We need a robot arm for tyre plants: six axes, floor-standing, supplied with its own gripper. It takes stacks of car tyres off a stand, turns them on their side and sets them down elsewhere. The tyres stand so close together that only their bores can be reached. They have 15 and 16 inch bores, in stacks up to 600 mm high and 65 kg. The arm should carry 100 kg, gripper included, at 2.6 m from the waist axis to the wrist centre. It should swing through at least 300°, make a half turn in under 3 seconds and repeat within half a millimetre. It must not drop tyres if power or air fails.

Plants try a machine before they drill their floor, so it has to stand safely unanchored at reduced speed and be bolted down for full speed. Keep the footprint within 1.8 m and the whole thing under 3.5 tonnes. They'll move it with a forklift whose forks are 150 by 60 mm and spread to 1.2 m between centres. They have 400 V three-phase, 10 kW for this machine, and air at 6 bar. They also want to fit their own tools, so the wrist must end in an ISO 9409-1-125-6-M10 face. It runs round the clock among rubber dust, so fresh grease has to go in without taking joints apart.

We expect to sell about 100 a year. It's a mid-priced machine: cost matters, but a stopped line costs the customer more. We're a tyre mould and press builder, used to big heavy parts. We can't grind gear teeth ourselves, and a hundred a year won't pay for expensive dedicated tooling.

The designer's answer:

## What the load does to the arm

The gripper is budgeted at 27 kg, which leaves 73 kg for tyres; the sums take 74 kg. At full stretch their middle lies 810 mm beyond the wrist centre.

- **Shoulder:** 74 kg of tyres ask 74 × 9.81 × (2.29 + 0.81) = 2,250 N m. With arm, drives and gripper the estimate is 8,070 N m.
- **Elbow:** about 2,990 N m on the same basis.
- **Tipping:** about 626 kg moves beyond the shoulder, which stands 0.33 m out. The moment at the waist axis is 8,070 + 626 × 9.81 × 0.33 = 10.1 kN m.

## Layout choices

| Question | Chosen | Alternative | Why it loses |
|---|---|---|---|
| Standing unanchored | Steel plate, 1,600 × 130 mm, 2,050 kg | Four light legs on a 1.8 m circle | With heavy castings, 1,191 kg × 9.81 × 0.9 m × cos 45° = 7.4 kN m, less than the 10.1 that tips it |
| Holding the arm up | Large shoulder drive | Spring balancer | More pivots and a wearing part beside the arm |
| Wrist motors | Behind the elbow | At the wrist | 30 kg moved 1.1 m forward adds 324 N m to a shoulder with little to spare |
| Elbow support | From one side | Fork | Two faces to align; one side lets both arm registers be machined in one set-up |
| Electric cables at the waist | Through a hollow reducer | Loop outside | The loop must follow 340° of swing near the floor |
| Gripping | Six spreading slats | Three jaws | Twice the force on each contact |

The upper arm is 1,150 mm between axes. The forearm axis lies 300 mm above the elbow, and the wrist centre 1,100 mm ahead of it.

## Torque, axis by axis

What the motor gives is its torque × ratio × 0.85. The lower of motor and reducer counts.

| Axis | Motor gives, N m | Reducer, N m | Holding load, N m |
|---|---|---|---|
| Waist | 31.8 × 148.4 × 0.85 = 4,010 | 3,136 | none when level |
| Shoulder | 48 × 248 × 0.85 = 10,100 | 9,000 | 8,070 |
| Elbow | 28.4 × 159 × 0.85 = 3,840 | 4,900 | 2,990 |
| Roll | 11.5 × 101 × 0.85 = 990 | 980 | 770 |
| Bend | 11.5 × 112.5 × 0.85 = 1,100 | 1,000 | 800 |
| Flange | 11.5 × 64.3 × 0.85 = 630 | 600 | small with a centred stack |

The holding loads are estimates. Roll and bend are taken with 100 kg on top of the gripper. In that case the shoulder needs 8,655 N m, 96 % of its reducer.

All six reducers are bought cycloidal units, whose own angular contact bearings carry the joints; the bend joint also has a ball bearing on its other side. The supplier must confirm their tilting moments.

At the shoulder, 24 M16 screws on a 216 mm circle hold 24 × 120 kN × 0.12 × 0.108 m = 37 kN m by friction. The drive's peak is 17.5 kN m.

## An arm sized for stiffness

The upper arm is a closed box of about 272 × 253 mm at its waist, with walls of 10 to 12 mm. Before draft and corner radii are taken off, the shoulder's peak gives 17.5 kN m × 136 mm / 1.16 × 10⁸ mm⁴ = 21 MPa there. The openings at the joints need a strain-gauge test.

The forearm tube is 184 mm across with a 12 mm wall. Even the elbow's full peak of 7,640 N m gives only 29 MPa.

## Three drives through one forearm

Three concentric shafts run through the forearm: a 64 × 48 tube for roll, a 43 × 30 tube for bend and a 26 mm bar for the flange. Each is located at one end and floats at the other, because the aluminium forearm grows more than steel. Bevel and spur gears take bend and flange motion round the wrist. The controller must correct the coupling between these axes.

## Spreading slats inside a bore

Closed, the gripper measures 359 mm across its toes, so it enters a 381 mm bore with 11 mm to spare all round. A 50 mm cylinder stroke spreads the slats from 328 to 435 mm.

Each 160 mm link is guided at its middle by an 80 mm link, so the slat moves straight outward. Plain parallel links would drag it 50 mm along the beads.

At 6 bar the cylinder pushes 1,870 N. In a 15 inch bore the links turn this into 1,870 × tan 41.7° = 1,670 N, or 278 N a slat. Toes under the lowest bead carry an upright stack.

With the stack on its side, the four 20 mm guide rods take 74 × 9.81 × 0.378 = 274 N m from the tyres. That is 87 MPa if each bends alone.

## Materials and processes at 100 a year

Sand moulds need only patterns and core boxes, so they suit the large hollow pieces.

| Pieces | Material | Process | What it asks of the shape |
|---|---|---|---|
| Base, turret, upper arm | Ductile iron | Sand casting, milling | Draft, 3 mm of stock, openings for cores |
| Elbow housing, forearm, wrist castings | Aluminium A356, T6 | Sand casting, milling | The same; light beyond the elbow |
| Ballast plate | Mild steel S235 | Flame cutting, facing, drilling | Flat top for the base |
| Spur gears | 16MnCr5 | Hobbing, case-hardening | Flanks ground by an outside gear shop |
| Drive shafts, tool flange | 42CrMo4 | Turning | Shaft seats ground |
| Cartridges, spacers, studs | C45 | Turning | Plain steps |
| Lids, panels, fork pockets | Mild steel S235 | Laser, some bending | One thickness each |
| Motor plate, hubs, links | Aluminium 6061-T6 | Milling | Bores reached from few sides |
| Slats | Aluminium 6063-T6 | Sawn extrusion | One constant section |
| Gripper rods | Hardened shaft steel | Faced and tapped | Threads in the soft core |

Motors, reducers, bevel gears, bearings, valve, cylinder and sensors are bought.

## Cables and air

Electric cables rise through a clear bore of 84 mm in the waist. The 24 mm air hose is still drawn outside: it loops over the floor from the base to the upper arm. A 50 mm conduit follows the outside of the upper arm to a box on the elbow, where it fans out to four motors. Gripper lines keep slack in a loop on the forearm. With the gripper on, the controller must keep the sum of roll and flange angles within 400°.

## Assembly and service

Turret, waist reducer and base are joined first, then lowered onto the plate. Shoulder, upper arm, elbow and forearm follow. The wrist's bend input is built on a bench, so that its press fits don't load the small bearing. The gripper goes on as one unit.

Waist, shoulder and elbow have grease inlets and outlets. The shoulder and elbow outlets lie under lids with six screws each. Each wrist motor lifts off with its pinion.

## Check against the brief

| Target | Verdict |
|---|---|
| 100 kg with gripper | Torque met by calculation, shoulder at 90 %; not shown for the reducers' tilting moments until the supplier confirms them; to be tested |
| 2.6 m reach | Met: 330 + 1,133 + 1,140 = 2,603 mm with the upper arm at its 80° limit. That is why the turret carries the shoulder 330 mm out: at 300 mm the arm would fall 27 mm short |
| 15 and 16 inch bores, 600 mm stacks | Met: 359 to 435 mm, slats 670 mm long |
| 65 kg of tyres, upright and on their side | Met by calculation: 73 kg; grip to be tested |
| 300° swing | Met by the joint: 340°; the air hose is to be tested over that range in the waist's bore |
| Half turn under 3 s | About 2.2 s at full stretch: 180/110 + 2,460 kg m² × 1.92 / 7,840; to be tested |
| Repeat within 0.5 mm | To be tested; backlash in the bend axis' gears alone gives (2 × 0.08 / 84 / 41 + (0.10 / 42 + 0.08 / 46) / 107.6) × 810 = 0.07 mm at the tyres' middle |
| Safe unanchored | Met at rest: 3,119 × 9.81 × 0.8 = 24.5 kN m against 10.1; reduced speed to be tested |
| Bolted down for full speed | Four 22 mm holes for M20 anchors are there. An overrun that bends the stop post at about 90 kN puts 90 × 0.3 / (4 × 0.72) = 9.4 kN of shear on each from the twist alone; anchors and floor have to be worked out for it |
| Footprint 1.8 m | Met by the plate, 1.6 m; missed by the air hose, whose loop lies up to 1.5 m from the waist axis and can trip people. The hose must rise through the waist's bore beside the conduit, 50 + 24 = 74 of 84 mm. Its entry through the connector plate and an eye for it in the turret's cheek, with a bend that the hose can take, have to be worked out; its packing with the motor cables and its twist over 340° have to be tested |
| Under 3.5 t | Met: 3,045 kg planned, about 3.2 t if the castings come out heavy |
| Forks 150 × 60 mm | Met: 180 × 70 mm clear, 1.1 m between centres; lifting bends the flanges, evenly loaded, at about 3,045 × 9.81 / 4 × 40 / (286 × 8² / 6) = 98 MPa, against a yield of 235 |
| No dropped tyres | Brakes on all axes; the valve spreads the slats when off, and a check valve holds them if a hose fails; the suppliers must confirm the brakes' torque and the cylinder's leakage; to be tested |
| Tool face | Met: six M10 on a 125 mm circle, 80 mm recess, 160 mm rim, 10 mm pin hole |
| 400 V, 10 kW, 6 bar | Voltage and air met; 10 kW missed in a full-speed lift at full stretch: 8,070 N m × 1.71 rad/s = 13.8 kW, and at the end of a waist start at peak torque: 7,840 N m × 1.92 rad/s = 15.1 kW. The controller must cap the power, which adds less than 0.1 s to the half turn; mean power to be tested |
| Greasing in place | Met at axes 1 to 3; the roll reducer and each wrist cover have one plug, so a way out for the old grease has to be worked out, and the grease change there is to be tested |
| Round the clock in rubber dust | The arm's joints have lip seals, the gripper runs on open plain bushes; life to be tested |
| Mid-range cost | Not costed |

The weak spots stay open. The shoulder has little reserve without a balancer; if the weighed castings use it up, it needs a lighter arm or a larger drive. At full waist torque the unanchored plate could twist on the floor: friction holds about 0.3 × 30.6 kN × 0.53 m = 4.9 kN m against a peak of 7.8. Until the plate is anchored, the controller holds the waist to its rated 3.1 kN m, which slows its starts. The 4.9 assumes even pressure, but at full stretch the load's centre lies 10.1 / 30.6 = 0.33 m off the axis; the friction there must be worked out, and the limit lowered if it is too small. The arm is delivered with this limit set, and it is lifted only when the four anchors are in. The brake's torque must be checked against the same friction. The hose's new way is still missing from the model below, and must be in before it is released. The waist's stop post bends in a full-speed overrun and is then replaced. An overrun with full load must first show that the bent post still stops the arm; if not, it must be thicker, and the turret's lug strong enough to bend it. The upper arm's belly is hard to feed in casting, so the first one gets an ultrasonic test round the clamp pads.

design.py (build123d, millimetres) builds the pieces and their assembly, and ends with product, the parts list, where each made piece names the folder of its shop programs. Its other words: bodies: what moves as one, the first standing still; joins: how the copies of a body hold; joints: a tree, each at 0 in the pose drawn; loops: pins that close a linkage; couples: gears, screws, belts and cables; cables: drawn only; order: each copy with the way it comes from, and how far; show: about six seconds of the product at work; yearly: how many are made in a year; spec: the ratings, loads, sizes and flows of such a product; drives: what moves each axis; tools: tool points with their payload; tolerances: datums, sizes and fits that matter, by piece. Part 1 of 5:

FILE: design.py
"""Six-axis handling robot, 100 kg at 2.6 m, with a six-slat tyre gripper, on a round ballast plate."""

import functools
import math
from collections import defaultdict
from contextlib import contextmanager
from typing import NamedTuple

from build123d import *


X, Y, Z = Vector(1, 0, 0), Vector(0, 1, 0), Vector(0, 0, 1)
PITCH = {3: 0.5, 4: 0.7, 5: 0.8, 6: 1, 8: 1.25, 10: 1.5, 12: 1.75, 16: 2, 20: 2.5}


class Holes(NamedTuple):
    """Like holes, with their mouths at `at` on a face that looks along `way`."""
    at: list
    way: Vector
    d: float
    depth: float
    kind: str = "drill"  # drill, tap, ream, or flat for a counterbore
    through: bool = True
    fine: float = 0  # pitch of a fine thread
    runout: float = 2  # drilled beyond a blind reamed hole

    @property
    def pitch(self):
        return self.fine or PITCH[self.d]

    @property
    def pilot(self):
        return round(self.d - self.pitch + 0.01, 1) if self.kind == "tap" else self.d - 0.3 * (self.kind == "ream")

    @property
    def pilot_depth(self):
        return self.depth + (0 if self.through else 3 * self.pitch if self.kind == "tap" else self.runout * (self.kind == "ream"))


class Seat(NamedTuple):
    """A round machined face or bore: its floor lies at `at`, it rises `up` along `way`, and the casting has a hole of `cored` there."""
    name: str
    at: tuple
    way: Vector
    d: float
    up: float
    cored: float = 0
    mouth: float = 0  # height of a fitting bore's chamfered mouth over the floor


class Flat(NamedTuple):
    """A machined face with a rectangular outline and corners of radius r."""
    name: str
    at: tuple
    way: Vector
    size: tuple
    up: float
    r: float = 32


class Round(NamedTuple):
    """A turned piece along z, from `start`: steps of (diameter, length) outside and inside."""
    outside: list
    inside: list = []
    start: float = 0
    grooves: list = []  # (root diameter, from z, width)

    @property
    def end(self):
        return self.start + sum(length for _, length in self.outside)


class Gear(NamedTuple):
    """A spur gear: teeth from z = `at` over `width`, with a hub of `hub` over the rest of its length."""
    module: float
    teeth: int
    at: float
    width: float
    length: float
    hub: float
    bore: float
    key: float = 6


class Reducer(NamedTuple):
    """A two-stage cycloidal unit; z = 0 is its output face."""
    size: str
    ratio: float
    rated: int
    kg: float
    od: float
    body: float
    out: float
    length: float
    flange: tuple
    case_bolts: tuple  # circle, count, thread
    out_bolts: tuple  # circle, angles, thread
    bore: list  # of the carrier, from the output face
    main: tuple  # its two angular contact bearings: bore, outside, width, and where each begins
    seal: tuple  # the lip seal before the first bearing: bore, outside, width
    pin: tuple  # the dowel hole in the output face: radius, angle
    inner_ring: float = 0  # bore of the O-ring between the grease in the carrier's bore and the output's bolts

    @property
    def out_rings(self):
        return [bore for bore in (self.out - 8, self.inner_ring) if bore]


class Stops(NamedTuple):
    """Two padded blocks round an axis, and the arm's lug that swings between them."""
    radius: float
    angles: tuple  # the first pad looks clockwise, the second the other way
    pad: float  # thickness
    meet: float  # angle from the lug's middle to a block's when they touch
    cover: float  # how much of the pad's width the lug meets


class Motor(NamedTuple):
    """An AC servo motor; z = 0 is its flange face, and the shaft points to -z."""
    label: str
    kg: float
    side: float
    pilot: float
    circle: float
    screw: float
    shaft: float
    reach: float
    flange: float
    stack: float
    brake: float
    encoder: float


def sin(degrees):
    return math.sin(math.radians(degrees))


def cos(degrees):
    return math.cos(math.radians(degrees))


def face_at(at, way):
    return Plane(at, x_dir=Y if abs(way.X) > 0.99 else X - way * way.X, z_dir=way)


def spaced(count, first=None):
    return [(180 / count if first is None else first) + 360 * k / count for k in range(count)]


def ring_of(at, way, circle, angles):
    angles = spaced(angles) if isinstance(angles, int) else angles
    return [face_at(at, way).from_local_coords((circle / 2 * cos(a), circle / 2 * sin(a), 0)) for a in angles]


def tapped(at, way, d, depth):
    return Holes(at, way, d, depth, "tap", False)


def dowel_hole(at, way):
    return Holes([at], way, 10, 11, "ream", False)


def zero_hole(at, way):
    """One of a pair across a joint: a gauge with two pins enters both when the axis stands at zero"""
    return Holes([at], way, 6, 8, "ream", False, runout=0)


def clearance(d):
    return {3: 3.4, 4: 4.5, 5: 5.5, 6: 6.6, 8: 9, 10: 11, 12: 13.5, 16: 17.5, 20: 22}[d]


def shifted(points, by):
    return [Vector(p) + by for p in points]


def stop_seats(stops, at):
    """Where the blocks stand, on a face that looks along -x; each plane's x points to the pad."""
    places = ring_of(at, X, 2 * stops.radius, stops.angles)
    return [Plane(p, x_dir=X.cross(p - Vector(at)) * side, z_dir=-X) for p, side in zip(places, (-1, 1))]


def stop_screws(seats):
    return [seat.from_local_coords((x, 0, 0)) for seat in seats for x in STOP_SCREWS]


# ---- Axes and pose
PLATE_D, PLATE_T = 1600, 130
PLATE_STOCK, PLATE_EDGE = 5, 2  # the top is faced, for the base's seat is to be flat within 0.2, and its edge is broken
SHOULDER_OUT, SHOULDER_UP = 330, 820
UPPER_ARM, ELBOW_OFFSET, FOREARM, HAND = 1150, 300, 1100, 250
WAIST_TURN, LEAN = 35, 15
LOAD_CENTRE = 350  # beyond the flange
DRAFT, STOCK, BLEND, BREAK, LEAD_IN = 1.5, 3, 8, 0.4, 0.8

# ---- Drives: sizes, ratios, ratings and masses follow catalogue units
WAIST = Reducer("320C hollow", 35.61, 3136, 79, 440, 384, 340, 130, (85, 120), (412, 16, 12), (290, spaced(12), 16),
                [(106, 70), (122, 42), (138, 2), (149.98, 16)], (312, 360, 27, (23, 101)), (330, 360, 12), (145, 0), 258)
SHOULDER = Reducer("900N", 248, 9000, 157, 440, 368, 290, 195, (32, 70), (408, 24, 12), (216, spaced(24), 16),
                   [(20, 45), (42, 150)], (280, 340, 26, (23, 167)), (300, 340, 12), (88, 90), 146)
ELBOW = Reducer("500N", 159, 4900, 57, 325, 276, 245, 137, (26, 60), (302, 16, 12), (180, spaced(12), 16),
                [(20, 45), (42, 92)], (215, 255, 19, (21, 116)), (230, 255, 10), (90, 90), 146)
ROLL = Reducer("100C hollow", 36.75, 980, 18, 244, 202, 196, 75, (15, 45), (226, 12, 10), (170, [a + b for a in (90, 270) for b in (-24, -8, 8, 24)], 10),
               [(70, 7), (62.01, 19), (56, 4), (70.1, 45)], (164, 190, 14, (28, 59)), (186, 198, 8), (85, 0), 146)
ROLL_GROOVE = (65, 11.85, 2.15)  # DIN 472 for a bore of 62, before the bend shaft's bearing
BEND = Reducer("100N", 41, 1000, 13, 208, 172, 154, 80, (56, 72), (194, 16, 8), (124, [a + b for a in (90, 210, 330) for b in (-20, 0, 20)], 12),
               [(0, 8), (29, 1.7), (32.01, 8.3), (34.1, 52), (42, 10)], (146, 163, 11, (16, 67)), (152, 163, 5), (62, 30))
WRIST = Reducer("60N", 41, 600, 8.5, 184, 148, 130, 64, (42, 56), (170, 12, 8), (102, spaced(12), 10),
                [(0, 9), (26.1, 51), (31, 4)], (124, 139, 10, (16, 52)), (128, 139, 5), (40, 0))
WAIST_MOTOR = Motor("5 kW, 31.8 N m", 30, 180, 114.3, 200, 12, 35, 79, 18, 207, 70, 40)
SHOULDER_MOTOR = Motor("7.5 kW, 48 N m, to 4,500 r/min", 36, 180, 114.3, 200, 12, 35, 79, 18, 229, 70, 40)
ELBOW_MOTOR = Motor("4.4 kW, 28.4 N m, to 3,000 r/min", 23.5, 180, 114.3, 200, 12, 35, 79, 18, 147, 60, 35)
WRIST_MOTOR = Motor("1.8 kW, 11.5 N m", 10, 130, 110, 145, 8, 22, 58, 14, 131, 55, 35)
COLLAR = 6  # a motor's shaft shoulder stands so far before its flange
BEARINGS = {"6004": (20, 42, 12), "61804": (20, 32, 7), "61808": (40, 52, 7), "61812": (60, 78, 10), "61824": (120, 150, 16),
            "61906": (30, 47, 9), "61908": (40, 62, 12), "61912": (60, 85, 13)}
SEALED = ("61804", "61808", "61912")  # they shut the gaps round the three concentric shafts, so that wrist and gear case each keep their grease
TIGHT = 0.02  # bearing seats in aluminium and the keyways of shafts are so much under size
SLIP = 0.01  # a ring that stands under its load has so much play in a steel bore (H6) or on a stud (g6)
FLOAT = 0.02  # the seat of a floating bearing is so much over size
GRIP = 0.012  # the wrist's shafts and the waist's sun are ground so much over size (m5), so that bearings and hubs sit tight
EASY = 0.06  # milled registers are so much over size, so that an h7 spigot always enters
DIAMOND = (10, 0.05, 1)  # a pin beside a register, a stud or a round pin only clocks, and has a relieved head: its length, play and lands' width
BEARING_SEAT, IDLER_BORE = BEARINGS["6004"][1] + SLIP, BEARINGS["6004"][1] - 0.015  # an idler's outer ring turns under its load, and is pressed (N6)
EYE, EYE_DEEP = 16, 29  # threads for swivelling lifting eyes of 1,000 kg in any direction; screws close them when the eyes are off
KEYS = {6: (6, 18, 3.5, 2.8), 8: (7, 18, 4, 3.3), 10: (8, 40, 5, 3.3)}  # DIN 6885 B by width: height, length, depth in the shaft, depth in the hub
CONDUIT, HOSE = 50, 24
STOP_BLOCK, STOP_SCREWS, STOP_GRIP, STOP_PAD_H = (76, 50, 44), (-17, 17), 22, 40
STOP_BLOCK_CUTS = [Holes([(x, 0, STOP_GRIP) for x in STOP_SCREWS], Z, 21, STOP_GRIP), *(Seat("counterbore", (x, 0, STOP_GRIP), Z, 32, STOP_BLOCK[2] - STOP_GRIP) for x in STOP_SCREWS)]
SHOULDER_STOPS, ELBOW_STOPS = Stops(250, (210, -10), 60, 38, 50), Stops(190, (124, 226), 35, 28, 40)

# ---- Base, from the top of the plate
BASE_H, BASE_R, FOOT, FOOT_T, DECK = 270, 290, (670, 750), 30, 240
BOX_W, BOX_H, BOX_OUT, WINDOW, WINDOW_UP = 336, 205, 372, (290, 126), 118
POST_OUT, POST_D, POST_H, POST_DEEP, POST_BOSS, POST_CORE = 300, 50, 62, 90, 114, 40
DRAIN_R, DRAIN_MOUTH = 120, Vector(0, 200, 260)
BASE_RIM = BASE_H + 6
FOOT_BOLTS = [(a * x, b * y, FOOT_T - 2) for a in (1, -1) for b in (1, -1) for x, y in ((290, 245), (215, 330))]
FOOT_PINS = [(285, -325, FOOT_T), (-285, 325, FOOT_T)]
FOOT_EYES = [(a * 308, b * 125, FOOT_T - 2) for a in (1, -1) for b in (1, -1)]
BASE_EARTH = Vector(75, 130, DECK - 10)  # a boss under the deck, faced and left bare of paint
PANEL_SCREWS = [(x, z) for x in (-155, 0, 155) for z in (-73, 73)]
BASE_JIG = {
    "drains": Holes(ring_of((0, 0, BASE_RIM + STOCK), Z, 2 * DRAIN_R, [90, 270]), Z, 9, BASE_RIM + STOCK - DECK + 2),
    "drain ends": Holes(ring_of((0, 0, DECK - 2), -Z, 2 * DRAIN_R, [90, 270]), -Z, 10, 10, "tap", False, 1),
    "gallery": Holes([DRAIN_MOUTH], Y, 9, DRAIN_MOUTH.Y - DRAIN_R, through=False),  # leads the waist's old grease out at the back
    "outlet": Holes([DRAIN_MOUTH], Y, 10, 10, "tap", False, 1),
    "post": Holes([(POST_OUT + POST_D / 2 + 26, 0, BASE_RIM - 45)], X, 10, 27, "tap"),
    "zero": zero_hole((8.5 - BASE_R, 0, 190), -X),
    "fixture holes": Holes([(a * 140, -345, FOOT_T) for a in (1, -1)] + [(a * 305, 170, FOOT_T) for a in (1, -1)], Z, 9, FOOT_T + STOCK),
    "panel": tapped([(x, BOX_OUT, WINDOW_UP + z) for x, z in PANEL_SCREWS], Y, 6, 14),
}
BASE_CUTS = {
    "sole": Flat("sole", (10, 0, 0), -Z, (FOOT[0] + 40, FOOT[1] + 20), STOCK),
    "rim": Seat("rim", (0, 0, BASE_RIM), Z, 400, STOCK, 80),
    "post seat": Seat("stop post seat", (POST_OUT, 0, BASE_RIM), Z, POST_BOSS, STOCK),
    "post socket": Seat("stop post socket", (POST_OUT, 0, BASE_RIM - POST_DEEP), Z, POST_D, POST_DEEP, POST_CORE, POST_DEEP),
    "register": Seat("reducer register", (0, 0, BASE_H), Z, WAIST.out + EASY, 6, 80, 6),
    "tube seat": Seat("cable tube seat", (0, 0, BASE_H - 24), Z, 100, 24, 80, 24),
    "reducer spots": Holes(ring_of((0, 0, DECK - 2), -Z, *WAIST.out_bolts[:2]), -Z, 28, 2, "flat"),
    "reducer": Holes(ring_of((0, 0, DECK), -Z, *WAIST.out_bolts[:2]), -Z, 17.5, BASE_RIM + STOCK - DECK),
    "reducer pin": dowel_hole((WAIST.pin[0], 0, BASE_H), Z),
    "foot spots": Holes(shifted(FOOT_BOLTS, Z * 2), Z, 40, 2, "flat"),
    "foot": Holes(FOOT_BOLTS, Z, 22, FOOT_T - 2),
    "pins": Holes(FOOT_PINS, Z, 16, FOOT_T, "ream"),
    "eye spots": Holes(shifted(FOOT_EYES, Z * 2), Z, 40, 2, "flat"),
    "eyes": Holes(FOOT_EYES, Z, EYE, FOOT_T - 2, "tap"),
    "earth spot": Holes([BASE_EARTH - Z * STOCK], -Z, 28, STOCK, "flat"),
    "earth": tapped([BASE_EARTH], -Z, 6, 13),
}
POCKET_OUT, POCKET_W, POCKET_H, POCKET_L, POCKET_T, POCKET_R, POCKET_FLANGE, POCKET_HOLE = 550, 180, 70, 340, 8, 10, 160, 18
POCKET_BOLTS = [(x, y, POCKET_T) for x in (-134, 134) for y in (-130, 0, 130)]
PLATE_JIG = {
    "base": tapped([(x, y, PLATE_T) for x, y, _ in FOOT_BOLTS], Z, 20, 38),
    "pins": Holes([(x, y, PLATE_T) for x, y, _ in FOOT_PINS], Z, 16, PLATE_T, "ream"),
    "pockets": tapped([(x + a * POCKET_OUT, y, PLATE_T) for a in (1, -1) for x, y, _ in POCKET_BOLTS], Z, 16, 29),
    "anchors": Holes(ring_of((0, 0, PLATE_T), Z, PLATE_D - 160, [70, 110, 250, 290]), Z, 22, PLATE_T),  # for the site's M20 floor anchors, which full speed needs
}
PANEL, PANEL_T = (326, 164), 4
SOCKETS, SOCKET_CUT, SOCKET_SCREWS = [(-62, -31), (-62, 31)], (112, 35), (130, 32)  # heavy connector, size 24 B
AIR_INLET, EARTH_STUD = (120, 30), (120, -35)
BOARD, BOARD_AT, BOARD_PLUG, STANDOFF = (70, 90, 1.6), (60, 0), (22, 0), 7
CELL_PEGS = [(a * 23.25, y - a * 6) for y in (24, -24) for a in (1, -1)]
BOARD_HOLES = [(a * 30, b * 40) for a in (1, -1) for b in (1, -1)]
FRAME_T, FRAME_OFF, FRAME_SCREWS = 20, 55, (-120, 0)  # the frame that grips the cables behind the sockets
SOCKET_LEADS = {"Power": {"arm": (35, 24), "waist": (-15, 14), "shoulder": (-40, 16)}, "Encoder": {"arm": (35, 18), "waist": (-15, 8), "shoulder": (-40, 8)}}  # place along the socket, diameter
PANEL_JIG = {
    "sockets": Holes([(x + a * SOCKET_SCREWS[0] / 2, y + b * SOCKET_SCREWS[1] / 2, PANEL_T) for x, y in SOCKETS for a in (1, -1) for b in (1, -1)], Z, 4, PANEL_T, "tap"),
    "board": Holes([(BOARD_AT[0] + x, BOARD_AT[1] + y, 0) for x, y in BOARD_HOLES], -Z, 3, PANEL_T, "tap"),
    "air": Holes([(*AIR_INLET, PANEL_T)], Z, 16, PANEL_T, "tap", fine=1.5),
    "earth": Holes([(*EARTH_STUD, PANEL_T)], Z, 6, PANEL_T, "tap"),
    "frame": Holes([(x, 0, 0) for x in FRAME_SCREWS], -Z, 6, PANEL_T, "tap"),
}
CABLE_TUBE = Round([(100.09, 26), (102, 222), (100, 36)], [(88, 284)])
BUFFER, BUFFER_STRETCH = (41, 52, 40), 1  # bore, outside, height
# The post bears the drive's peak unharmed; in an overrun at full speed it bends, at about 90 kN, and is then replaced
STOP_POST = Round([(POST_D - 0.05, POST_DEEP + POST_H), (BUFFER[0] + BUFFER_STRETCH, BUFFER[2])], [], -POST_DEEP)

# ---- Turret, from its underside
TURRET_UP = PLATE_T + BASE_H + WAIST.flange[1]
DISC_R, DISC_H, DRUM_R, DRUM_BACK, DRUM_FACE, MOTOR_FACE = 255, 130, 200, -120, 85, 125
CHEEK, TURRET_H, DRUM_FLANGE, MOTOR_PAD = (-116, -76), 555, SHOULDER.od / 2, 240
DRUM = Vector(0, -SHOULDER_OUT, SHOULDER_UP - TURRET_UP)
WAIST_PINION = Gear(2.5, 24, 0, 29, 74, 50, 35, 10)
CENTRE_GEAR = Gear(2.5, 100, 0, 25, 25, 0, 130, 0)
CENTRE_GEAR_UP, CENTRE_BEARING_UP = 52, 88
CENTRE_SCREWS = Holes(ring_of((0, 0, CENTRE_GEAR.width), Z, 154, 6), Z, 9, CENTRE_GEAR.width)
WAIST_MOTOR_AT = ring_of((0, 0, DISC_H), Z, WAIST_PINION.module * (WAIST_PINION.teeth + CENTRE_GEAR.teeth), [45])[0]
SHOULDER_SEATS = stop_seats(SHOULDER_STOPS, DRUM + X * DRUM_BACK)
LUG_OUT, COLLAR_UP, COLLAR_H, COLLAR_EARS = 326, DISC_H - STOCK, 28, (135, 315)
LEVEL_PLUG = Vector(196, -195, 80)
TURRET_EYES = [Vector(a * 206, -40, 150) for a in (1, -1)]  # either side of the centre of mass of turret, waist reducer and base, 420 kg
RISERS = {"arm": (15, 0), ("waist", "Power"): (-12, 30), ("waist", "Encoder"): (-28, 16), ("shoulder", "Power"): (-12, -30), ("shoulder", "Encoder"): (-28, -12)}  # where the cables rise through the waist
CONDUIT_EYE = Vector(CHEEK[0], 55, 275)
GUARD_UP, GUARD_Y, GUARD_OUT, GUARD_LEG, GUARD_LIP, GUARD_T = 500, (-50, 130), 120, 110, 25, 3
TURRET_JIG = {
    "waist plugs": Holes([(x, y, DISC_H) for x, y in ((160, -65), (-165, 45), (-20, 172))], Z, 10, 27, "tap", fine=1),
    "shoulder plugs": Holes(ring_of(DRUM + X * 70, X, 290, [60, 240]), X, 10, 20, "tap", fine=1),
    "waist fixture holes": Holes(ring_of(WAIST_MOTOR_AT + Z * STOCK, Z, WAIST_MOTOR.circle, [180, 270]), Z, 9, 42),  # closed by sealing plugs
    "shoulder fixture holes": Holes(ring_of(DRUM + X * (MOTOR_FACE + STOCK), X, SHOULDER_MOTOR.circle, 4), X, 9, 77),  # closed by sealing plugs
    "stop fixture holes": Holes(shifted(stop_screws(SHOULDER_SEATS)[::2], -X * STOCK), -X, 9, CHEEK[1] - DRUM_BACK + STOCK),
    "collar": tapped(ring_of((0, 0, COLLAR_UP), Z, 140, COLLAR_EARS), Z, 6, 12),
    "level plug": Holes([LEVEL_PLUG], X, 10, 10, "tap", False, 1),
    "level way": Holes([LEVEL_PLUG], X, 9, 88),
    "eyes": tapped(TURRET_EYES, Z, EYE, EYE_DEEP),
    "cheek eye": Holes([(CHEEK[1], -185, 518)], X, EYE, CHEEK[1] - CHEEK[0], "tap"),  # for turning the bare turret over
    "waist zero": zero_hole((-LUG_OUT, 0, 0), -X),
    "shoulder zero": zero_hole(DRUM + Vector(-100, -DRUM_FLANGE - 0.5, 0), -Y),
    "guard": tapped([(CHEEK[1], y, GUARD_UP - 85) for y in (-30, 10)], X, 8, 17),
}
TURRET_CUTS = {
    "underside": Seat("underside", (0, 0, 0), -Z, 466, STOCK, 370),
    "waist bore": Seat("waist reducer bore", (0, 0, 34), -Z, WAIST.body + EASY, 34, 376, 34),
    "bearing hub": Seat("bearing hub", (0, 0, CENTRE_BEARING_UP + 1), -Z, 190, STOCK, 100),
    "bearing seat": Seat("centre gear bearing seat", (0, 0, CENTRE_BEARING_UP + 16.3), -Z, 150 + FLOAT, 15.3, 100, 15.3),
    "bearing relief": Seat("relief for the inner ring", (0, 0, CENTRE_BEARING_UP + 18), -Z, 138, 2, 100),
    "waist": tapped(ring_of((0, 0, 0), -Z, *WAIST.case_bolts[:2]), -Z, 12, 23),
    "motor pad": Seat("waist motor pad", WAIST_MOTOR_AT, Z, 262, STOCK, 60),
    "motor pilot": Seat("waist motor pilot", WAIST_MOTOR_AT - Z * 6, Z, WAIST_MOTOR.pilot + EASY, 6, 66, 6),
    "seal seat": Seat("lip seal seat", (0, 0, DISC_H - 16), Z, 120, 19, 100, 13),
    "waist motor": tapped(ring_of(WAIST_MOTOR_AT, Z, WAIST_MOTOR.circle, spaced(4, 0)), Z, 12, 20),
    "drum back": Seat("shoulder flange", DRUM + X * DRUM_BACK, -X, SHOULDER.od + 4, STOCK, SHOULDER.body - 14),
    **{f"stop seat {k}": Seat("stop block seat", seat.origin, -X, 108, STOCK) for k, seat in enumerate(SHOULDER_SEATS)},
    "shoulder bore": Seat("shoulder reducer bore", DRUM + X * (DRUM_BACK + 45), -X, SHOULDER.body + EASY, 45, SHOULDER.body - 8, 45),
    "shoulder": tapped(ring_of(DRUM + X * DRUM_BACK, -X, *SHOULDER.case_bolts[:2]), -X, 12, 25),
    "stops": Holes(stop_screws(SHOULDER_SEATS), -X, 20, CHEEK[1] - DRUM_BACK, "tap"),
    "conduit holder": tapped(ring_of(CONDUIT_EYE, -X, 104, [0, 180]), -X, 6, 12),
    "shoulder pad": Seat("shoulder motor pad", DRUM + X * MOTOR_FACE, X, MOTOR_PAD + 10, STOCK, 100),
    "shoulder pilot": Seat("shoulder motor pilot", DRUM + X * (MOTOR_FACE - 6), X, SHOULDER_MOTOR.pilot + EASY, 6, 100, 6),
    "shoulder motor": tapped(ring_of(DRUM + X * MOTOR_FACE, X, SHOULDER_MOTOR.circle, 4), X, 12, 20),
}

# ---- Upper arm: x along it, z outward from the shoulder reducer's face
ARM_FACE = DRUM_BACK - SHOULDER.flange[1]
ARM_R, ARM_WAIST, ARM_PARTING, ARM_WALL = (176, 153), (660, 136), 55, 10
ARM_BELLY, ARM_ENDS, ARM_SLOPE, ARM_STEP, ARM_FLOOR = 238, (150, 135), 15, 10, 30
ARM_RELIEF = (120, 6)  # cast into both sides of each joint's floor
ARM_JOINTS = [Vector(0, 0, 0), Vector(UPPER_ARM, 0, ARM_STEP)]
ARM_LIDS = [face_at((x, 0, z + 3), Vector(a * sin(ARM_SLOPE), 0, cos(ARM_SLOPE))) for x, z, a in ((0, ARM_ENDS[0], -1), (UPPER_ARM, ARM_ENDS[1], 1))]
ARM_DRAINS = [joint + Z * (ARM_FLOOR - ARM_RELIEF[1] - 2) for joint in ARM_JOINTS]  # under the lids: grease that goes in beside a motor leaves here, through the reducer
ARM_EYE, ARM_BACK_SLANT = Vector(-50, ARM_R[1] - 0.5, 65), 2  # from the elbow, in the back wall: the arm hangs from it as it is fitted
LUG_GAP = (50, 30)  # between the two blocks of the shoulder's stop lug: width, depth
ELBOW_LUG = 145  # round axis 3, from the arm's length
LUG_TIPS = (-63, -48)  # the stop lugs' ends, from the faces of shoulder and elbow
LID_T, LID_RIM, LID_OPENINGS = 3, 22, (250, 216)  # shoulder, elbow
LID_SIZES, LID_CIRCLES = [d + 40 for d in LID_OPENINGS], [d + 24 for d in LID_OPENINGS]
CLAMPS, CLAMP_SCREWS, HOSE_BESIDE = [Vector(x, -75, ARM_BELLY + 3) for x in (430, 800)], (-36, 68), 43
ARM_JIG = {
    "fixture holes": Holes([p for joint in ARM_JOINTS for p in ring_of(joint + Z * ARM_RELIEF[1], Z, 90, 4)], -Z, 9, ARM_FLOOR - 2 * ARM_RELIEF[1]),  # closed by sealing plugs
    "eye": Holes([ARM_JOINTS[1] + ARM_EYE.rotate(Axis.Z, ARM_BACK_SLANT)], Y.rotate(Axis.X, DRAFT).rotate(Axis.Z, ARM_BACK_SLANT), EYE, EYE_DEEP, "tap"),
    "clamps": tapped([c + Y * y for c in CLAMPS for y in CLAMP_SCREWS], Z, 8, 14),
    "shoulder lid": tapped(ring_of(ARM_LIDS[0].origin, ARM_LIDS[0].z_dir, LID_CIRCLES[0], 6), ARM_LIDS[0].z_dir, 6, 11),
    "elbow lid": tapped(ring_of(ARM_LIDS[1].origin, ARM_LIDS[1].z_dir, LID_CIRCLES[1], 6), ARM_LIDS[1].z_dir, 6, 11),
    "shoulder zero": zero_hole(ARM_JOINTS[0] + Vector(0, 1 - ARM_R[0], 18), -Y),
    "elbow zero": zero_hole(ARM_JOINTS[1] + Vector(0, ARM_R[1] - 0.5, 18), Y),
}
ARM_CUTS = {
    "shoulder register": Seat("shoulder register", ARM_JOINTS[0], -Z, SHOULDER.out + EASY, 5 + STOCK, ARM_RELIEF[0] - 10, 5),
    "elbow register": Seat("elbow register", ARM_JOINTS[1], -Z, ELBOW.out + EASY, 5 + STOCK, ARM_RELIEF[0] - 10, 5),
    "shoulder rim": Seat("shoulder rim", ARM_JOINTS[0] - Z * 5, -Z, 330, STOCK, SHOULDER.out - 10),
    "elbow rim": Seat("elbow rim", ARM_JOINTS[1] - Z * 5, -Z, 290, STOCK, ELBOW.out - 10),
    "shoulder floor": Seat("seat of the shoulder's screws", ARM_JOINTS[0] + Z * ARM_FLOOR, Z, LID_OPENINGS[0] - 6, 2, ARM_RELIEF[0] - 10),
    "elbow floor": Seat("seat of the elbow's screws", ARM_JOINTS[1] + Z * ARM_FLOOR, Z, LID_OPENINGS[1] - 6, 2, ARM_RELIEF[0] - 10),
    "shoulder bolts": Holes(ring_of(ARM_JOINTS[0] + Z * ARM_FLOOR, Z, *SHOULDER.out_bolts[:2]), Z, 17.5, ARM_FLOOR),
    "elbow bolts": Holes(ring_of(ARM_JOINTS[1] + Z * ARM_FLOOR, Z, *ELBOW.out_bolts[:2]), Z, 17.5, ARM_FLOOR),
    "shoulder pin": dowel_hole(ARM_JOINTS[0] + X * SHOULDER.pin[0], -Z),
    "elbow pin": dowel_hole(ARM_JOINTS[1] + X * ELBOW.pin[0], -Z),
    "drain seats": Holes(shifted(ARM_DRAINS, Z * 2), Z, 18, 2, "flat"),
    "drains": Holes(ARM_DRAINS, Z, 10, ARM_FLOOR - 2 * ARM_RELIEF[1] - 2, "tap", fine=1),
}

# ---- Elbow housing, from axis 3 in the forearm's middle plane
ELBOW_SIDE, ELBOW_FRONT, ELBOW_BACK, ELBOW_R, ELBOW_MOTOR_FACE, BARREL_R, BARREL_TOP = 140, -168, 50, 174, 70, 170, 462
BARREL, BARREL_FLAT = Vector(0, 0, ELBOW_OFFSET), 168
ELBOW_FACETS = [((4, 74, -178), (73, 100, -100), (73, -78, -178)), ((4, 174, -72), (73, 100, -100), (4, 74, -178)), ((4, 174, 72), (73, 100, -100), (4, 174, -72))]
FOREARM_CIRCLE, FOREARM_SPIGOT, BACK_CIRCLE, MOTOR_PLATE_T = 300, 200, 314, 22
BACK_SCREWS = [Vector(p.X, min(p.Y, 118), p.Z) for p in ring_of((0, 0, MOTOR_PLATE_T - 9), Z, BACK_CIRCLE, 12)]
FRONT_PLATE, FRONT_PLATE_T = (264, -50, 150), 4
FRONT_PORTS = [(-46, 16), (12, 16), (70, 16)]
FRONT_SCREWS = [(x, z) for x in (-120, 122) for z in (-38, 124)] + [(0, -38), (0, 118)]
JUNCTION_AT, JUNCTION, GLAND_L = Vector(0, -55, BARREL_TOP), (110, 130, 72), 16
GLANDS = {  # the way out of the junction box, the place along its wall and over its floor, the cable's diameter
    "conduit": (-X, -18, 34, CONDUIT), "hose": (-X, 28, 34, HOSE), "front plate": (X, -27, 34, 16), ("elbow", "Power"): (X, 2, 34, 14), ("elbow", "Encoder"): (X, 27, 34, 8),
    "valve air": (-Y, 8, 36, 10), "valve": (-Y, -16, 46, 8), "sensors": (-Y, 32, 36, 8), "earth": (-Y, 26, 14, 5),
    **{(axis, kind): (Y, x, z, d) for axis, x in (("flange", -24), ("roll", 0), ("bend", 24)) for kind, z, d in (("Power", 24, 10), ("Encoder", 48, 7))},
}
ELBOW_SEATS = stop_seats(ELBOW_STOPS, (-ELBOW_SIDE, 0, 0))
ROLL_BEARING = -46  # along y from axis 3, so in front of it
ELBOW_FLOOR = ARM_FACE - ARM_STEP + ELBOW.length + 4  # of the reducer's grease room
RETAINER, RETAINER_CIRCLE, RETAINER_NIP = (78, 116, 4), 102, 0.05  # it clamps the outer ring of the roll shaft's bearing, which stands proud by the nip
RETAINER_HOLES = Holes(ring_of((0, 0, RETAINER[2]), Z, RETAINER_CIRCLE, 6), Z, 5.5, RETAINER[2])
ROLL_SEAT = BEARINGS["61912"][2] - RETAINER_NIP
ELBOW_CUTS = {
    "side": Seat("reducer face", (-ELBOW_SIDE, 0, 0), -X, 330, STOCK, 262),
    "upper stop seat": Seat("stop block seat", ELBOW_SEATS[0].from_local_coords((ELBOW_STOPS.pad / 2, 0, 0)), -X, 124, 15),
    "lower stop seat": Seat("stop block seat", ELBOW_SEATS[1].origin, -X, 108, STOCK),
    "bore": Seat("elbow reducer bore", (40 - ELBOW_SIDE, 0, 0), -X, ELBOW.body + EASY, 40, 268, 40),
    "reducer": tapped(ring_of((-ELBOW_SIDE, 0, 0), -X, *ELBOW.case_bolts[:2]), -X, 12, 24),
    "stops": tapped(stop_screws(ELBOW_SEATS), -X, 20, 32),
    "motor pad": Flat("elbow motor pad", (ELBOW_MOTOR_FACE, 0, 0), X, (186, 186), STOCK, 10),
    "motor pilot": Seat("elbow motor pilot", (ELBOW_MOTOR_FACE - 6, 0, 0), X, ELBOW_MOTOR.pilot + EASY, 6, 80, 6),
    "motor": tapped(ring_of((ELBOW_MOTOR_FACE, 0, 0), X, ELBOW_MOTOR.circle, 4), X, 12, 20),
    "gland": Holes([(ELBOW_SIDE, -132, 45)], X, 25, 16, "tap", fine=1.5),
    "front": Flat("front face", (0, ELBOW_FRONT, 195), -Y, (370, 580), STOCK),
    "forearm bore": Seat("forearm register", BARREL + Y * (ELBOW_FRONT + 10), -Y, FOREARM_SPIGOT + EASY, 10, 180, 10),
    "forearm": tapped(ring_of(BARREL + Y * ELBOW_FRONT, -Y, FOREARM_CIRCLE, 12), -Y, 12, 29),
    "forearm pin": dowel_hole(BARREL + Vector(0, ELBOW_FRONT, -FOREARM_CIRCLE / 2), -Y),
    "front plate": tapped([(x, ELBOW_FRONT, z) for x, z in FRONT_SCREWS], -Y, 6, 11),
    "back": Flat("back face", (0, ELBOW_BACK, 328), Y, (400, 320), STOCK),
    "foot": Flat("foot for the next set-up", (-70, ELBOW_R - 4, 0), Y, (180, 180), 4, 10),
    "inlet": Holes([(ELBOW_FLOOR - 6, ELBOW_R - 4, 0)], Y, 10, 31, "tap", fine=1),  # opens behind the reducer
    "plate pins": Holes(ring_of(BARREL + Y * ELBOW_BACK, Y, BACK_CIRCLE, [0, 180]), Y, 8, 14, "ream", False),
    "bearing hub": Seat("bearing hub", BARREL + Y * (ROLL_BEARING + ROLL_SEAT), Y, 130, STOCK, 72),
    "bearing seat": Seat("roll shaft bearing seat", BARREL + Y * ROLL_BEARING, Y, BEARINGS["61912"][1] - TIGHT, ROLL_SEAT, 72, ROLL_SEAT),
    "retainer": tapped(ring_of(BARREL + Y * (ROLL_BEARING + ROLL_SEAT), Y, RETAINER_CIRCLE, 6), Y, 5, 10),
    "motor plate": tapped([BARREL + Vector(p.X, ELBOW_BACK, -p.Y) for p in BACK_SCREWS], Y, 8, 20),
    "earth": tapped([(-10, -152, BARREL_TOP)], Z, 6, 13),
    "junction": tapped([JUNCTION_AT + Vector(a * 40, b * 50, 0) for a in (1, -1) for b in (1, -1)], Z, 6, 13),
    "zero": zero_hole((-120, ELBOW_R - 4, 0), Y),
}

# ---- Wrist drive: three spur pairs and three concentric shafts
MOTOR_ANGLES = {"Roll": 270, "Bend": 30, "Flange": 150}  # round axis 4, seen from behind; 270 is on top
TRANSFER = 90  # from axis 4 to each motor
ROLL_PINION, ROLL_WHEEL = Gear(2, 24, 0, 18, 85, 36, 22), Gear(2, 66, 15, 16, 31, 72, 60, 8)
BEND_PINION, BEND_WHEEL = Gear(2, 44, 0, 16, 56, 36, 22), Gear(2, 46, 5, 14, 19, 54, 40)  # the pinion slides in through the flange wheel's teeth
FLANGE_PINION, FLANGE_WHEEL = Gear(2, 44, 21, 16, 56, 36, 22), Gear(2, 46, 2, 14, 22, 29, 20)
WHEEL_AT = {"Roll": ROLL_BEARING + BEARINGS["61912"][2], "Bend": 6, "Flange": 30}  # behind axis 3
PLATE_CHORD = 128  # the motor plate is cut off so far under axis 4
MOTOR_SEATS = ring_of((0, 0, MOTOR_PLATE_T), Z, 2 * TRANSFER, list(MOTOR_ANGLES.values()))
MOTOR_PLATE_CUTS = {
    "bearing seat": Seat("floating bearing seat", (0, 0, 16), -Z, BEARINGS["6004"][1] + FLOAT, 16, 0, 16),
    **{f"pilot {k}": Seat("motor pilot", at - Z * (MOTOR_PLATE_T + 0.5), Z, WRIST_MOTOR.pilot + EASY, MOTOR_PLATE_T + 0.5, 0, MOTOR_PLATE_T + 0.5) for k, at in enumerate(MOTOR_SEATS)},
    "counterbores": Holes(shifted(BACK_SCREWS, Z * 9), Z, 14, 9, "flat"),
    "screws": Holes(BACK_SCREWS, Z, 9, MOTOR_PLATE_T - 9),
    "motors": Holes([p for at in MOTOR_SEATS for p in ring_of(at, Z, WRIST_MOTOR.circle, 4)], Z, 8, MOTOR_PLATE_T, "tap"),
    "pins": Holes(ring_of((0, 0, MOTOR_PLATE_T), Z, BACK_CIRCLE, [0, 180]), Z, 8, MOTOR_PLATE_T, "ream"),
    "plugs": Holes([*ring_of((0, 0, MOTOR_PLATE_T), Z, 250, [320]), Vector(0, 100, MOTOR_PLATE_T)], Z, 10, MOTOR_PLATE_T, "tap", fine=1),  # filler, and drain at the gear room's floor
}
CROSS = 184  # the bevels' apex lies so far behind the wrist centre
APEX = CROSS - FOREARM
ROLL_FACE = 255  # the roll reducer's output face, behind the wrist centre
# The roll shaft is located at the back, the other two in front; their other ends float, as the aluminium arm grows more than they do.
ROLL_SHAFT = Round([(60 + GRIP, 30), (64, 694), (60 + GRIP, 50)], [(48, 764), (52 + FLOAT, 10)], -770, [(57, -2, 2.15)])
ROLL_SUN_HUB, ROLL_SUN_RING = 80, 52  # the sun seats on the shaft's end, where an O-ring keeps the grease from its keyway
ROLL_SUN = Round([(70, 45), (ROLL_SUN_HUB, 28)], [(48, 44), (ROLL_WHEEL.bore, 29)], 31)
ROLL_SUN_SCREWS = [Holes([way * ROLL_SUN_HUB / 2 + Z * 83], way, 6, 11, "tap") for way in ring_of((0, 0, 0), Z, 2, (120, 240))]  # set screws, clear of the lip seal's track
BEND_SHAFT = Round([(40 + GRIP, 58), (43, 815), (40 + GRIP, 33)], [(32, 18), (30, 888)], APEX + 39, [(37.5, APEX + 56.15, 1.85), (37.5, 25, 1.85)])
BEND_SHAFT_GROOVE = (33.2, APEX + 41.4, 1.6)  # for the snap ring before the flange shaft's two bearings
FLANGE_SHAFT = Round([(20 + GRIP, 37.5), (26, 889), (20 + GRIP, 34)], [], APEX + 19.5)  # it would whirl at 3,750 r/min, one and a half times its 2,460
SHAFT_KEYS = {"Roll": (-755.5, -19.5), "Bend": (APEX + 70.5, 15.5), "Flange": (APEX + 29, 42.5)}  # the tubes' walls take smaller keys than solid shafts would
BEVEL_SPACER, MITRE_SPACER = Round([(46, 3)], [(40.1, 3)]), Round([(24, 3)], [(20.1, 3)])  # their thickness sets the mesh of the bend and flange bevels
WHEEL_SPACER = Round([(45, 3)], [(40.1, 3)])  # keeps the bend wheel off its bearing's outer ring
SMALL_BEVEL, LARGE_BEVEL = (2.5, 22, 11), (3, 28, 14)  # module, teeth, face width
MITRE_BACKLASH = 0.05
NEAR, FAR, DOWN = 70, 40, 56  # from the apex to a bevel's back: bend side, flange side, in the hand
BEVELS = {  # size, front and back of the hub from the apex, bore, hub diameter
    "Small mitre gear": (SMALL_BEVEL, 19, FAR, 20, 38), "Long mitre gear": (SMALL_BEVEL, 19, DOWN, 20, 38),
    "Large mitre gear": (LARGE_BEVEL, 35, NEAR, 20, 50), "Hollow mitre gear": (LARGE_BEVEL, 58, 82, 40, 66),
}

# ---- Forearm, along z from the elbow housing; x is up
FOREARM_L = FOREARM + ELBOW_FRONT - ROLL_FACE - ROLL.flange[1]
FOREARM_R, ROOT_R, ROOT_T, ROOT_LAND, NOSE_R = 92, 168, 22, 136, 122
FOREARM_PADS, FOREARM_PAD_UP = (190, 450), 106
FOREARM_CUTS = {
    "root": Seat("spigot face", (0, 0, -8), -Z, 230, STOCK, 160),
    "nose": Seat("nose face", (0, 0, FOREARM_L), Z, 260, STOCK, 190),
    "bore": Seat("roll reducer bore", (0, 0, FOREARM_L - 33), Z, ROLL.body + EASY, 33, 194, 33),
    "seal hub": Seat("seal hub", (0, 0, FOREARM_L - 43), Z, 116, STOCK, 82),
    "seal seat": Seat("lip seal seat", (0, 0, FOREARM_L - 55), Z, 100, 12, 84, 12),
    "reducer": tapped(ring_of((0, 0, FOREARM_L), Z, *ROLL.case_bolts[:2]), Z, 10, 23),
    "bolts": Holes(ring_of((0, 0, 0), -Z, FOREARM_CIRCLE, 12), -Z, 13.5, ROOT_T),
    "pin": dowel_hole((-FOREARM_CIRCLE / 2, 0, 0), -Z),
}
FOREARM_JIG = {"pads": tapped([(FOREARM_PAD_UP, y, z) for z in FOREARM_PADS for y in (-28, 28)], X, 6, 15),
               "plug": Holes([(-NOSE_R - 1, 0, FOREARM_L - 31)], -X, 10, 26, "tap", fine=1),
               "zero": zero_hole((NOSE_R, 0, FOREARM_L - 15), X)}

# ---- Wrist, from its centre: x along axis 5, y back along the forearm
NECK_R, CHEEK_R, NEAR_FACE, FAR_FACE, FORK, TAIL_R = 110, 128, 114, 100, (-64, 66), 64
BEND_FACE = 34  # the bend reducer's output face
BEND_SEAT = BEND_FACE + BEND.flange[0]
CARTRIDGE = Round([(60, 38), (88, 8)], [(37, 2), (BEARING_SEAT, 44)], -2)
CARTRIDGE_SEAT, CARTRIDGE_CIRCLE = 36, 74
CARTRIDGE_SPACER = Round([(41.9, 16)], [(37, 16)], 12)  # between the outer rings; it is matched to the shaft's collar, so that the pair has 0.03 of end play
CARTRIDGE_GROOVE = (44.5, 40, 1.85)  # DIN 472 for a bore of 42
CARTRIDGE_CUTS = [Holes(ring_of((0, 0, 44), Z, CARTRIDGE_CIRCLE, 4), Z, 9.5, 5, "flat"), Holes(ring_of((0, 0, 39), Z, CARTRIDGE_CIRCLE, 4), Z, 5.5, 3)]
BEVEL_SHAFT, BEVEL_SHAFT_KEYS = Round([(20 + GRIP, 32.5), (25, 16), (20 + GRIP, 31.5)], [], -20.5), (-9.5, 50)
STUD_PIN = (14, 8)  # an idler's stud is borne at both ends: its foot is pressed into the housing, and this pin enters the cover
IDLER_STUD = Round([(16 + TIGHT, 11), (26, 12), (20 - SLIP, 15.5), (STUD_PIN[0] - SLIP, STUD_PIN[1])], [], -11, [(19, 24, 1.3)])
STUD_SHOULDER = IDLER_STUD.end - STUD_PIN[1] + 0.2  # from the stud's seat to the cover's boss
CROSS_PINION = Gear(2, 32, 6, 14, 20, 29, 20)
BEND_IDLER, BEND_GEAR = Gear(2, 34, 0, 14, 14, 0, IDLER_BORE, 0), Gear(2, 84, 10, 14, 26, 40, 30, 8)
FLANGE_IDLER, FLANGE_GEAR = Gear(2, 52, 0, 14, 14, 0, IDLER_BORE, 0), Gear(2, 48, 6, 14, 20, 29, 20)
# The bend's sun runs between a 61804 in the carrier and a 61906 in the cover, with 0.3 of end play
BEND_SUN, BEND_SUN_KEY = Round([(20 + GRIP, 7), (23, 2), (34, 53), (30 + GRIP, 38.5)], [], 10, [(28.6, 107, 1.6)]), 85.5
FLANGE_SUN = Round([(26, 85), (34, 31)], [(14, 29), (9, 66), (20, 21)], 10)  # a screw, sunk into its tip, draws it onto the bevel shaft
BEND_STUD = Vector(NEAR + CARTRIDGE_SEAT, BEND_IDLER.teeth + BEND_GEAR.teeth, 0)
FLANGE_STUD = Vector(-FAR - CARTRIDGE_SEAT, FLANGE_IDLER.teeth + FLANGE_GEAR.teeth, 0)
TAIL_SCREWS = [(CROSS + 56 * cos(a), 56 * sin(a)) for a in (-85, 0, 85)]
RIM_SCREWS = [(119 * cos(a), 119 * sin(a)) for a in range(40, 321, 28)]
COVER_PINS = [(119 * cos(a), 119 * sin(a)) for a in (82, 278)]
SIDE_PINS = [(32, a * 80) for a in (1, -1)]
SIDE_SCREWS = TAIL_SCREWS + [(y, a * z) for y, z in ((-85, 42), (-20, 90), (85, 76)) for a in (1, -1)]
WRIST_CUTS = {
    "back": Seat("back rim", (0, ROLL_FACE + 4, 0), Y, 230, STOCK, 90),
    "register": Seat("roll reducer register", (0, ROLL_FACE, 0), Y, ROLL.out + EASY, 4, 90, 4),
    "bolts": Holes(ring_of((0, ROLL_FACE, 0), Y, *ROLL.out_bolts[:2]), Y, 11, 25),
    "pin": dowel_hole((ROLL.pin[0], ROLL_FACE, 0), Y),
    "near face": Flat("bend side face", (NEAR_FACE, 65, 0), X, (410, 280), STOCK),
    "reducer pocket": Seat("bend reducer pocket", (BEND_SEAT, 0, 0), X, BEND.od + 2, NEAR_FACE - BEND_SEAT, BEND.body - 12),
    "reducer bore": Seat("bend reducer bore", (FORK[1] - 0.5, 0, 0), X, BEND.body + EASY, BEND_SEAT - FORK[1] + 0.5, BEND.body - 12, BEND_SEAT - FORK[1] + 0.5),
    "reducer": Holes(ring_of((BEND_SEAT, 0, 0), X, *BEND.case_bolts[:2]), X, 8, BEND_SEAT - FORK[1], "tap"),
    "near cartridge seat": Seat("cartridge seat", (BEND_STUD.X, CROSS, 0), X, 92, 8, 50),
    "near cartridge bore": Seat("cartridge bore", (52, CROSS, 0), X, 60, BEND_STUD.X - 52, 50, BEND_STUD.X - 52),
    "near cartridge": tapped(ring_of((BEND_STUD.X, CROSS, 0), X, CARTRIDGE_CIRCLE, 4), X, 5, 11),
    "near stud seat": Holes([BEND_STUD + X * STOCK], X, 30, STOCK, "flat"),
    "near stud": Holes([BEND_STUD], X, 16, 13, "ream", False),
    "near cover": tapped([(NEAR_FACE, y, z) for y, z in RIM_SCREWS + TAIL_SCREWS], X, 6, 14),
    "cover pins": Holes([(NEAR_FACE, y, z) for y, z in COVER_PINS], X, 8, 13, "ream", False),
    "far face": Flat("flange side face", (-FAR_FACE, 85, 0), -X, (370, 220), STOCK),
    "far cartridge seat": Seat("cartridge seat", (FLANGE_STUD.X, CROSS, 0), -X, 92, STOCK, 50),
    "far cartridge bore": Seat("cartridge bore", (-36, CROSS, 0), -X, 60, 40, 50, 40),
    "trunnion seat": Seat("trunnion seat", (FLANGE_STUD.X, 0, 0), -X, 92, STOCK, 50),
    "trunnion bore": Seat("trunnion bore", (FORK[0] + 0.5, 0, 0), -X, 60, 12.5, 50, 12.5),
    "far cartridge": tapped(ring_of((FLANGE_STUD.X, CROSS, 0), -X, CARTRIDGE_CIRCLE, 4), -X, 5, 11),
    "trunnion": Holes(ring_of((FLANGE_STUD.X, 0, 0), -X, CARTRIDGE_CIRCLE, 4), -X, 5, 12, "tap"),
    "far stud seat": Holes([FLANGE_STUD - X * STOCK], -X, 30, STOCK, "flat"),
    "far stud": Holes([FLANGE_STUD], -X, 16, 12, "ream"),
    "far cover": tapped([(-FAR_FACE, y, z) for y, z in SIDE_SCREWS], -X, 6, 12),
    "side pins": Holes([(-FAR_FACE, y, z) for y, z in SIDE_PINS], -X, 8, 13, "ream", False),
    "counterbores": Holes(ring_of((0, ROLL_FACE - 110, 0), -Y, *ROLL.out_bolts[:2]), -Y, 21, 85, "flat"),
}

WRIST_JIG = {"roll zero": zero_hole((0, ROLL_FACE - 13, NECK_R), Z), "bend zero": zero_hole((FORK[1] + 14, 0, CHEEK_R + 0.5), Z)}
COVER_RIM, COVER_H, COVER_BEARING, SIDE_RIM, SIDE_H = 28, 42, 18, 10, 44  # the covers lie on z = 0; x runs back along the forearm
KIDNEY_R, KIDNEY_ARC, KIDNEY_W = 60, 60, 28  # the three pockets in the round cover
BEND_BOSS, SIDE_BOSS = Vector(BEND_STUD.Y, 0, BEND_STUD.X + STUD_SHOULDER - NEAR_FACE), Vector(FLANGE_STUD.Y, 0, STUD_SHOULDER - FLANGE_STUD.X - FAR_FACE)


def stud_support(at):
    deep = STUD_PIN[1] + 0.5
    return {"stud boss": Seat("stud boss", at, -Z, 34, STOCK), "stud bore": Seat("stud bore", at + Z * deep, -Z, STUD_PIN[0], deep, 0, deep)}


BEND_COVER_CUTS = {
    "face": Flat("joint face", (60, 0, 0), -Z, (400, 280), STOCK),
    "bearing hub": Seat("bearing hub", (0, 0, COVER_BEARING + 1), -Z, 72, STOCK),
    "bearing seat": Seat("sun shaft bearing seat", (0, 0, COVER_BEARING + 9), -Z, BEARINGS["61906"][1] - TIGHT / 2, 8, 0, 8),
    "relief": Seat("relief for the circlip", (0, 0, COVER_BEARING + 14), -Z, 42, 5),
    **stud_support(BEND_BOSS),
    "pins": Holes([(x, y, 0) for x, y in COVER_PINS], -Z, 8, 11, "ream", False),
    "spots": Holes([(x, y, COVER_H) for x, y in RIM_SCREWS + TAIL_SCREWS], Z, 20, COVER_H - COVER_RIM, "flat"),
    "screws": Holes([(x, y, COVER_RIM) for x, y in RIM_SCREWS + TAIL_SCREWS], Z, 6.6, COVER_RIM),
    "plug seat": Holes([(0, 0, COVER_H)], Z, 18, 1.5, "flat"),
    "plug": Holes([(0, 0, COVER_H - 1.5)], Z, 10, 8.5, "tap", fine=1),
}
SIDE_COVER_CUTS = {
    "face": Flat("joint face", (80, 0, 0), -Z, (360, 220), STOCK),
    **stud_support(SIDE_BOSS),
    "pins": Holes([(x, y, 0) for x, y in SIDE_PINS], -Z, 8, 11, "ream", False),
    "spots": Holes([(x, y, SIDE_H) for x, y in SIDE_SCREWS], Z, 20, SIDE_H - SIDE_RIM, "flat"),
    "screws": Holes([(x, y, SIDE_RIM) for x, y in SIDE_SCREWS], Z, 6.6, SIDE_RIM),
    "plug seat": Holes([(60, 0, SIDE_H)], Z, 18, 1.5, "flat"),
    "plug": Holes([(60, 0, SIDE_H - 1.5)], Z, 10, 8.5, "tap", fine=1),
}
HAND_SIDES, HAND_BARREL_R, HAND_R, FLANGE_T = (FORK[0] + 2, FORK[1] - 2), (68, 86), 96, 28
HAND_REGISTER, HAND_PLUG = 7, Vector(0, -86, -110)
FLANGE_FACE = HAND - FLANGE_T  # the last reducer's output face, under the wrist centre
HAND_FACE = FLANGE_FACE - WRIST.flange[1]
HAND_CUTS = {
    "face": Seat("reducer face", (0, 0, -HAND_FACE), -Z, 210, STOCK, 136),
    "register": Seat("reducer register", (0, 0, 10 - HAND_FACE), -Z, WRIST.body + EASY, 10, 136, 10),
    "cartridge seat": Seat("cartridge seat", (0, 0, -DOWN - CARTRIDGE_SEAT), -Z, 90, STOCK, 50),
    "cartridge bore": Seat("cartridge bore", (0, 0, -50), -Z, 60, 42, 50, 42),
    "cartridge": tapped(ring_of((0, 0, -DOWN - CARTRIDGE_SEAT), -Z, CARTRIDGE_CIRCLE, 4), -Z, 5, 11),
    "near face": Seat("room for the bend reducer", (BEND_FACE + HAND_REGISTER, 0, 0), X, BEND.body + 4, HAND_SIDES[1] - BEND_FACE - HAND_REGISTER + 2, 60),
    "near register": Seat("bend reducer register", (BEND_FACE, 0, 0), X, BEND.out + EASY, HAND_REGISTER, 60, HAND_REGISTER),
    "carrier": tapped(ring_of((BEND_FACE, 0, 0), X, *BEND.out_bolts[:2]), X, 12, 27),
    "pin": dowel_hole(ring_of((BEND_FACE, 0, 0), X, 2 * BEND.pin[0], BEND.pin[1:])[0], X),
    "far face": Seat("seal face", (HAND_SIDES[0], 0, 0), -X, 120, STOCK, 60),
    "bearing seat": Seat("seat of the trunnion bearing and its seal", (-42, 0, 0), -X, 78 - TIGHT, 20, 64, 20),
    "plug": Holes([(HAND_SIDES[0], 0, -124)], -X, 10, 17, "tap", fine=1),
    "reducer": tapped(ring_of((0, 0, -HAND_FACE), -Z, *WRIST.case_bolts[:2]), -Z, 8, 18),
}
HAND_JIG = {"outlet": Holes([HAND_PLUG], -Y, 10, 10, "tap", False, 1), "outlet way": Holes([HAND_PLUG], -Y, 9, 40),
            "bend zero": zero_hole((20, 0.5 - HAND_BARREL_R[1], 0), -Y), "flange zero": zero_hole((HAND_R, 0, 9 - HAND_FACE), X)}
# Rim, recess, bolt circle, threads and pin hole as ISO 9409-1-125-6-M10; z = 0 is the tool's face
TOOL_RIM, TOOL_D, TOOL_CIRCLE, TOOL_BORE = 160, 146, 125, 80
TOOL_FLANGE = Round([(TOOL_RIM, 10), (TOOL_D, FLANGE_T - 6)], [(TOOL_BORE, 8), (63, FLANGE_T - 8), (WRIST.out, 4)])
TOOL_FLANGE_CUTS = [
    Holes(ring_of((0, 0, 0), -Z, *WRIST.out_bolts[:2]), -Z, 17.5, 13, "flat"),
    Holes(ring_of((0, 0, 13), -Z, *WRIST.out_bolts[:2]), -Z, 11, FLANGE_T - 13),
    tapped(ring_of((0, 0, 0), -Z, TOOL_CIRCLE, 6), -Z, 10, 16),
    dowel_hole((-TOOL_CIRCLE / 2, 0, 0), -Z),
]
TOOL_FLANGE_JIG = {"pin": dowel_hole((WRIST.pin[0], 0, FLANGE_T), Z)._replace(runout=0), "zero": zero_hole((TOOL_D / 2, 0, 20), X)}

# ---- Gripper, from the tool's face; z is up
SLAT_ANGLES, ROD_ANGLES, EAR_ANGLE = spaced(6, 15), spaced(4, 0), 45
FLANGE_TURN = 15  # of flange, adapter and cylinder to the hubs: the six long screws lie midway between the links
HEAD_TURN, HEAD_RODS = FLANGE_TURN - EAR_ANGLE, [a - EAR_ANGLE for a in ROD_ANGLES]  # flange and rods on the head plate, whose x lies along its ears
ADAPTER_H, HEAD_T, HEAD_SPIGOT, ROD_CIRCLE, ROD_D = 125, 12, 8, 68, 20
HEAD_BOSS, HEAD_FLUTE = (102, 45), (12, 98)  # under the head plate: diameter and length; its flutes' diameter and circle
ROD_SOCKET, ROD_PRESS, ROD_SINK = 40, 0.03, 13  # the guide rods are pressed two diameters deep into the boss, which takes their bending; their screws only pull
ROD_END = ROD_SOCKET - HEAD_BOSS[1]
CYLINDER, CYLINDER_BOLTS, CYLINDER_PORTS, CYLINDER_FLATS, STROKE = (75.5, 99), 56.5, (8.2, 90.8), 13, 50  # ISO 21287, bore 63
CYLINDER_UP = HEAD_SPIGOT - ADAPTER_H
ADAPTER = Round([(TOOL_D, ADAPTER_H), (TOOL_BORE - 0.04, 5)], [(104, ADAPTER_H - 12), (40, 17)], -ADAPTER_H)
ADAPTER_CUTS = [Holes(ring_of((0, 0, 0), Z, TOOL_CIRCLE, 6), Z, 11.5, ADAPTER_H), dowel_hole((-TOOL_CIRCLE / 2, 0, 0), Z)]
HEAD_SCREW_ANGLES, HOLDER_WAY, HOLDER_DOWN, HOSE_CLAMP_SCREWS = (120, 300), X.rotate(Axis.Z, -60), 58, (-28, 28)
PISTON_SENSOR, FITTING_H, BRANCH_UP, BRANCH_L = (5, 6, 60), 28, 17, 20
PORT, PORT_EXTENSION = (9.73, 0.907), 45  # G1/8; the extensions bring both ports out of the adapter, where a spanner reaches every hexagon
DISTRIBUTOR, DISTRIBUTOR_WAY, DISTRIBUTOR_DOWN, DISTRIBUTOR_SCREWS = (98, 24, 16), X.rotate(Axis.Z, 120), 55, (-43, 43)  # on the adapter's back
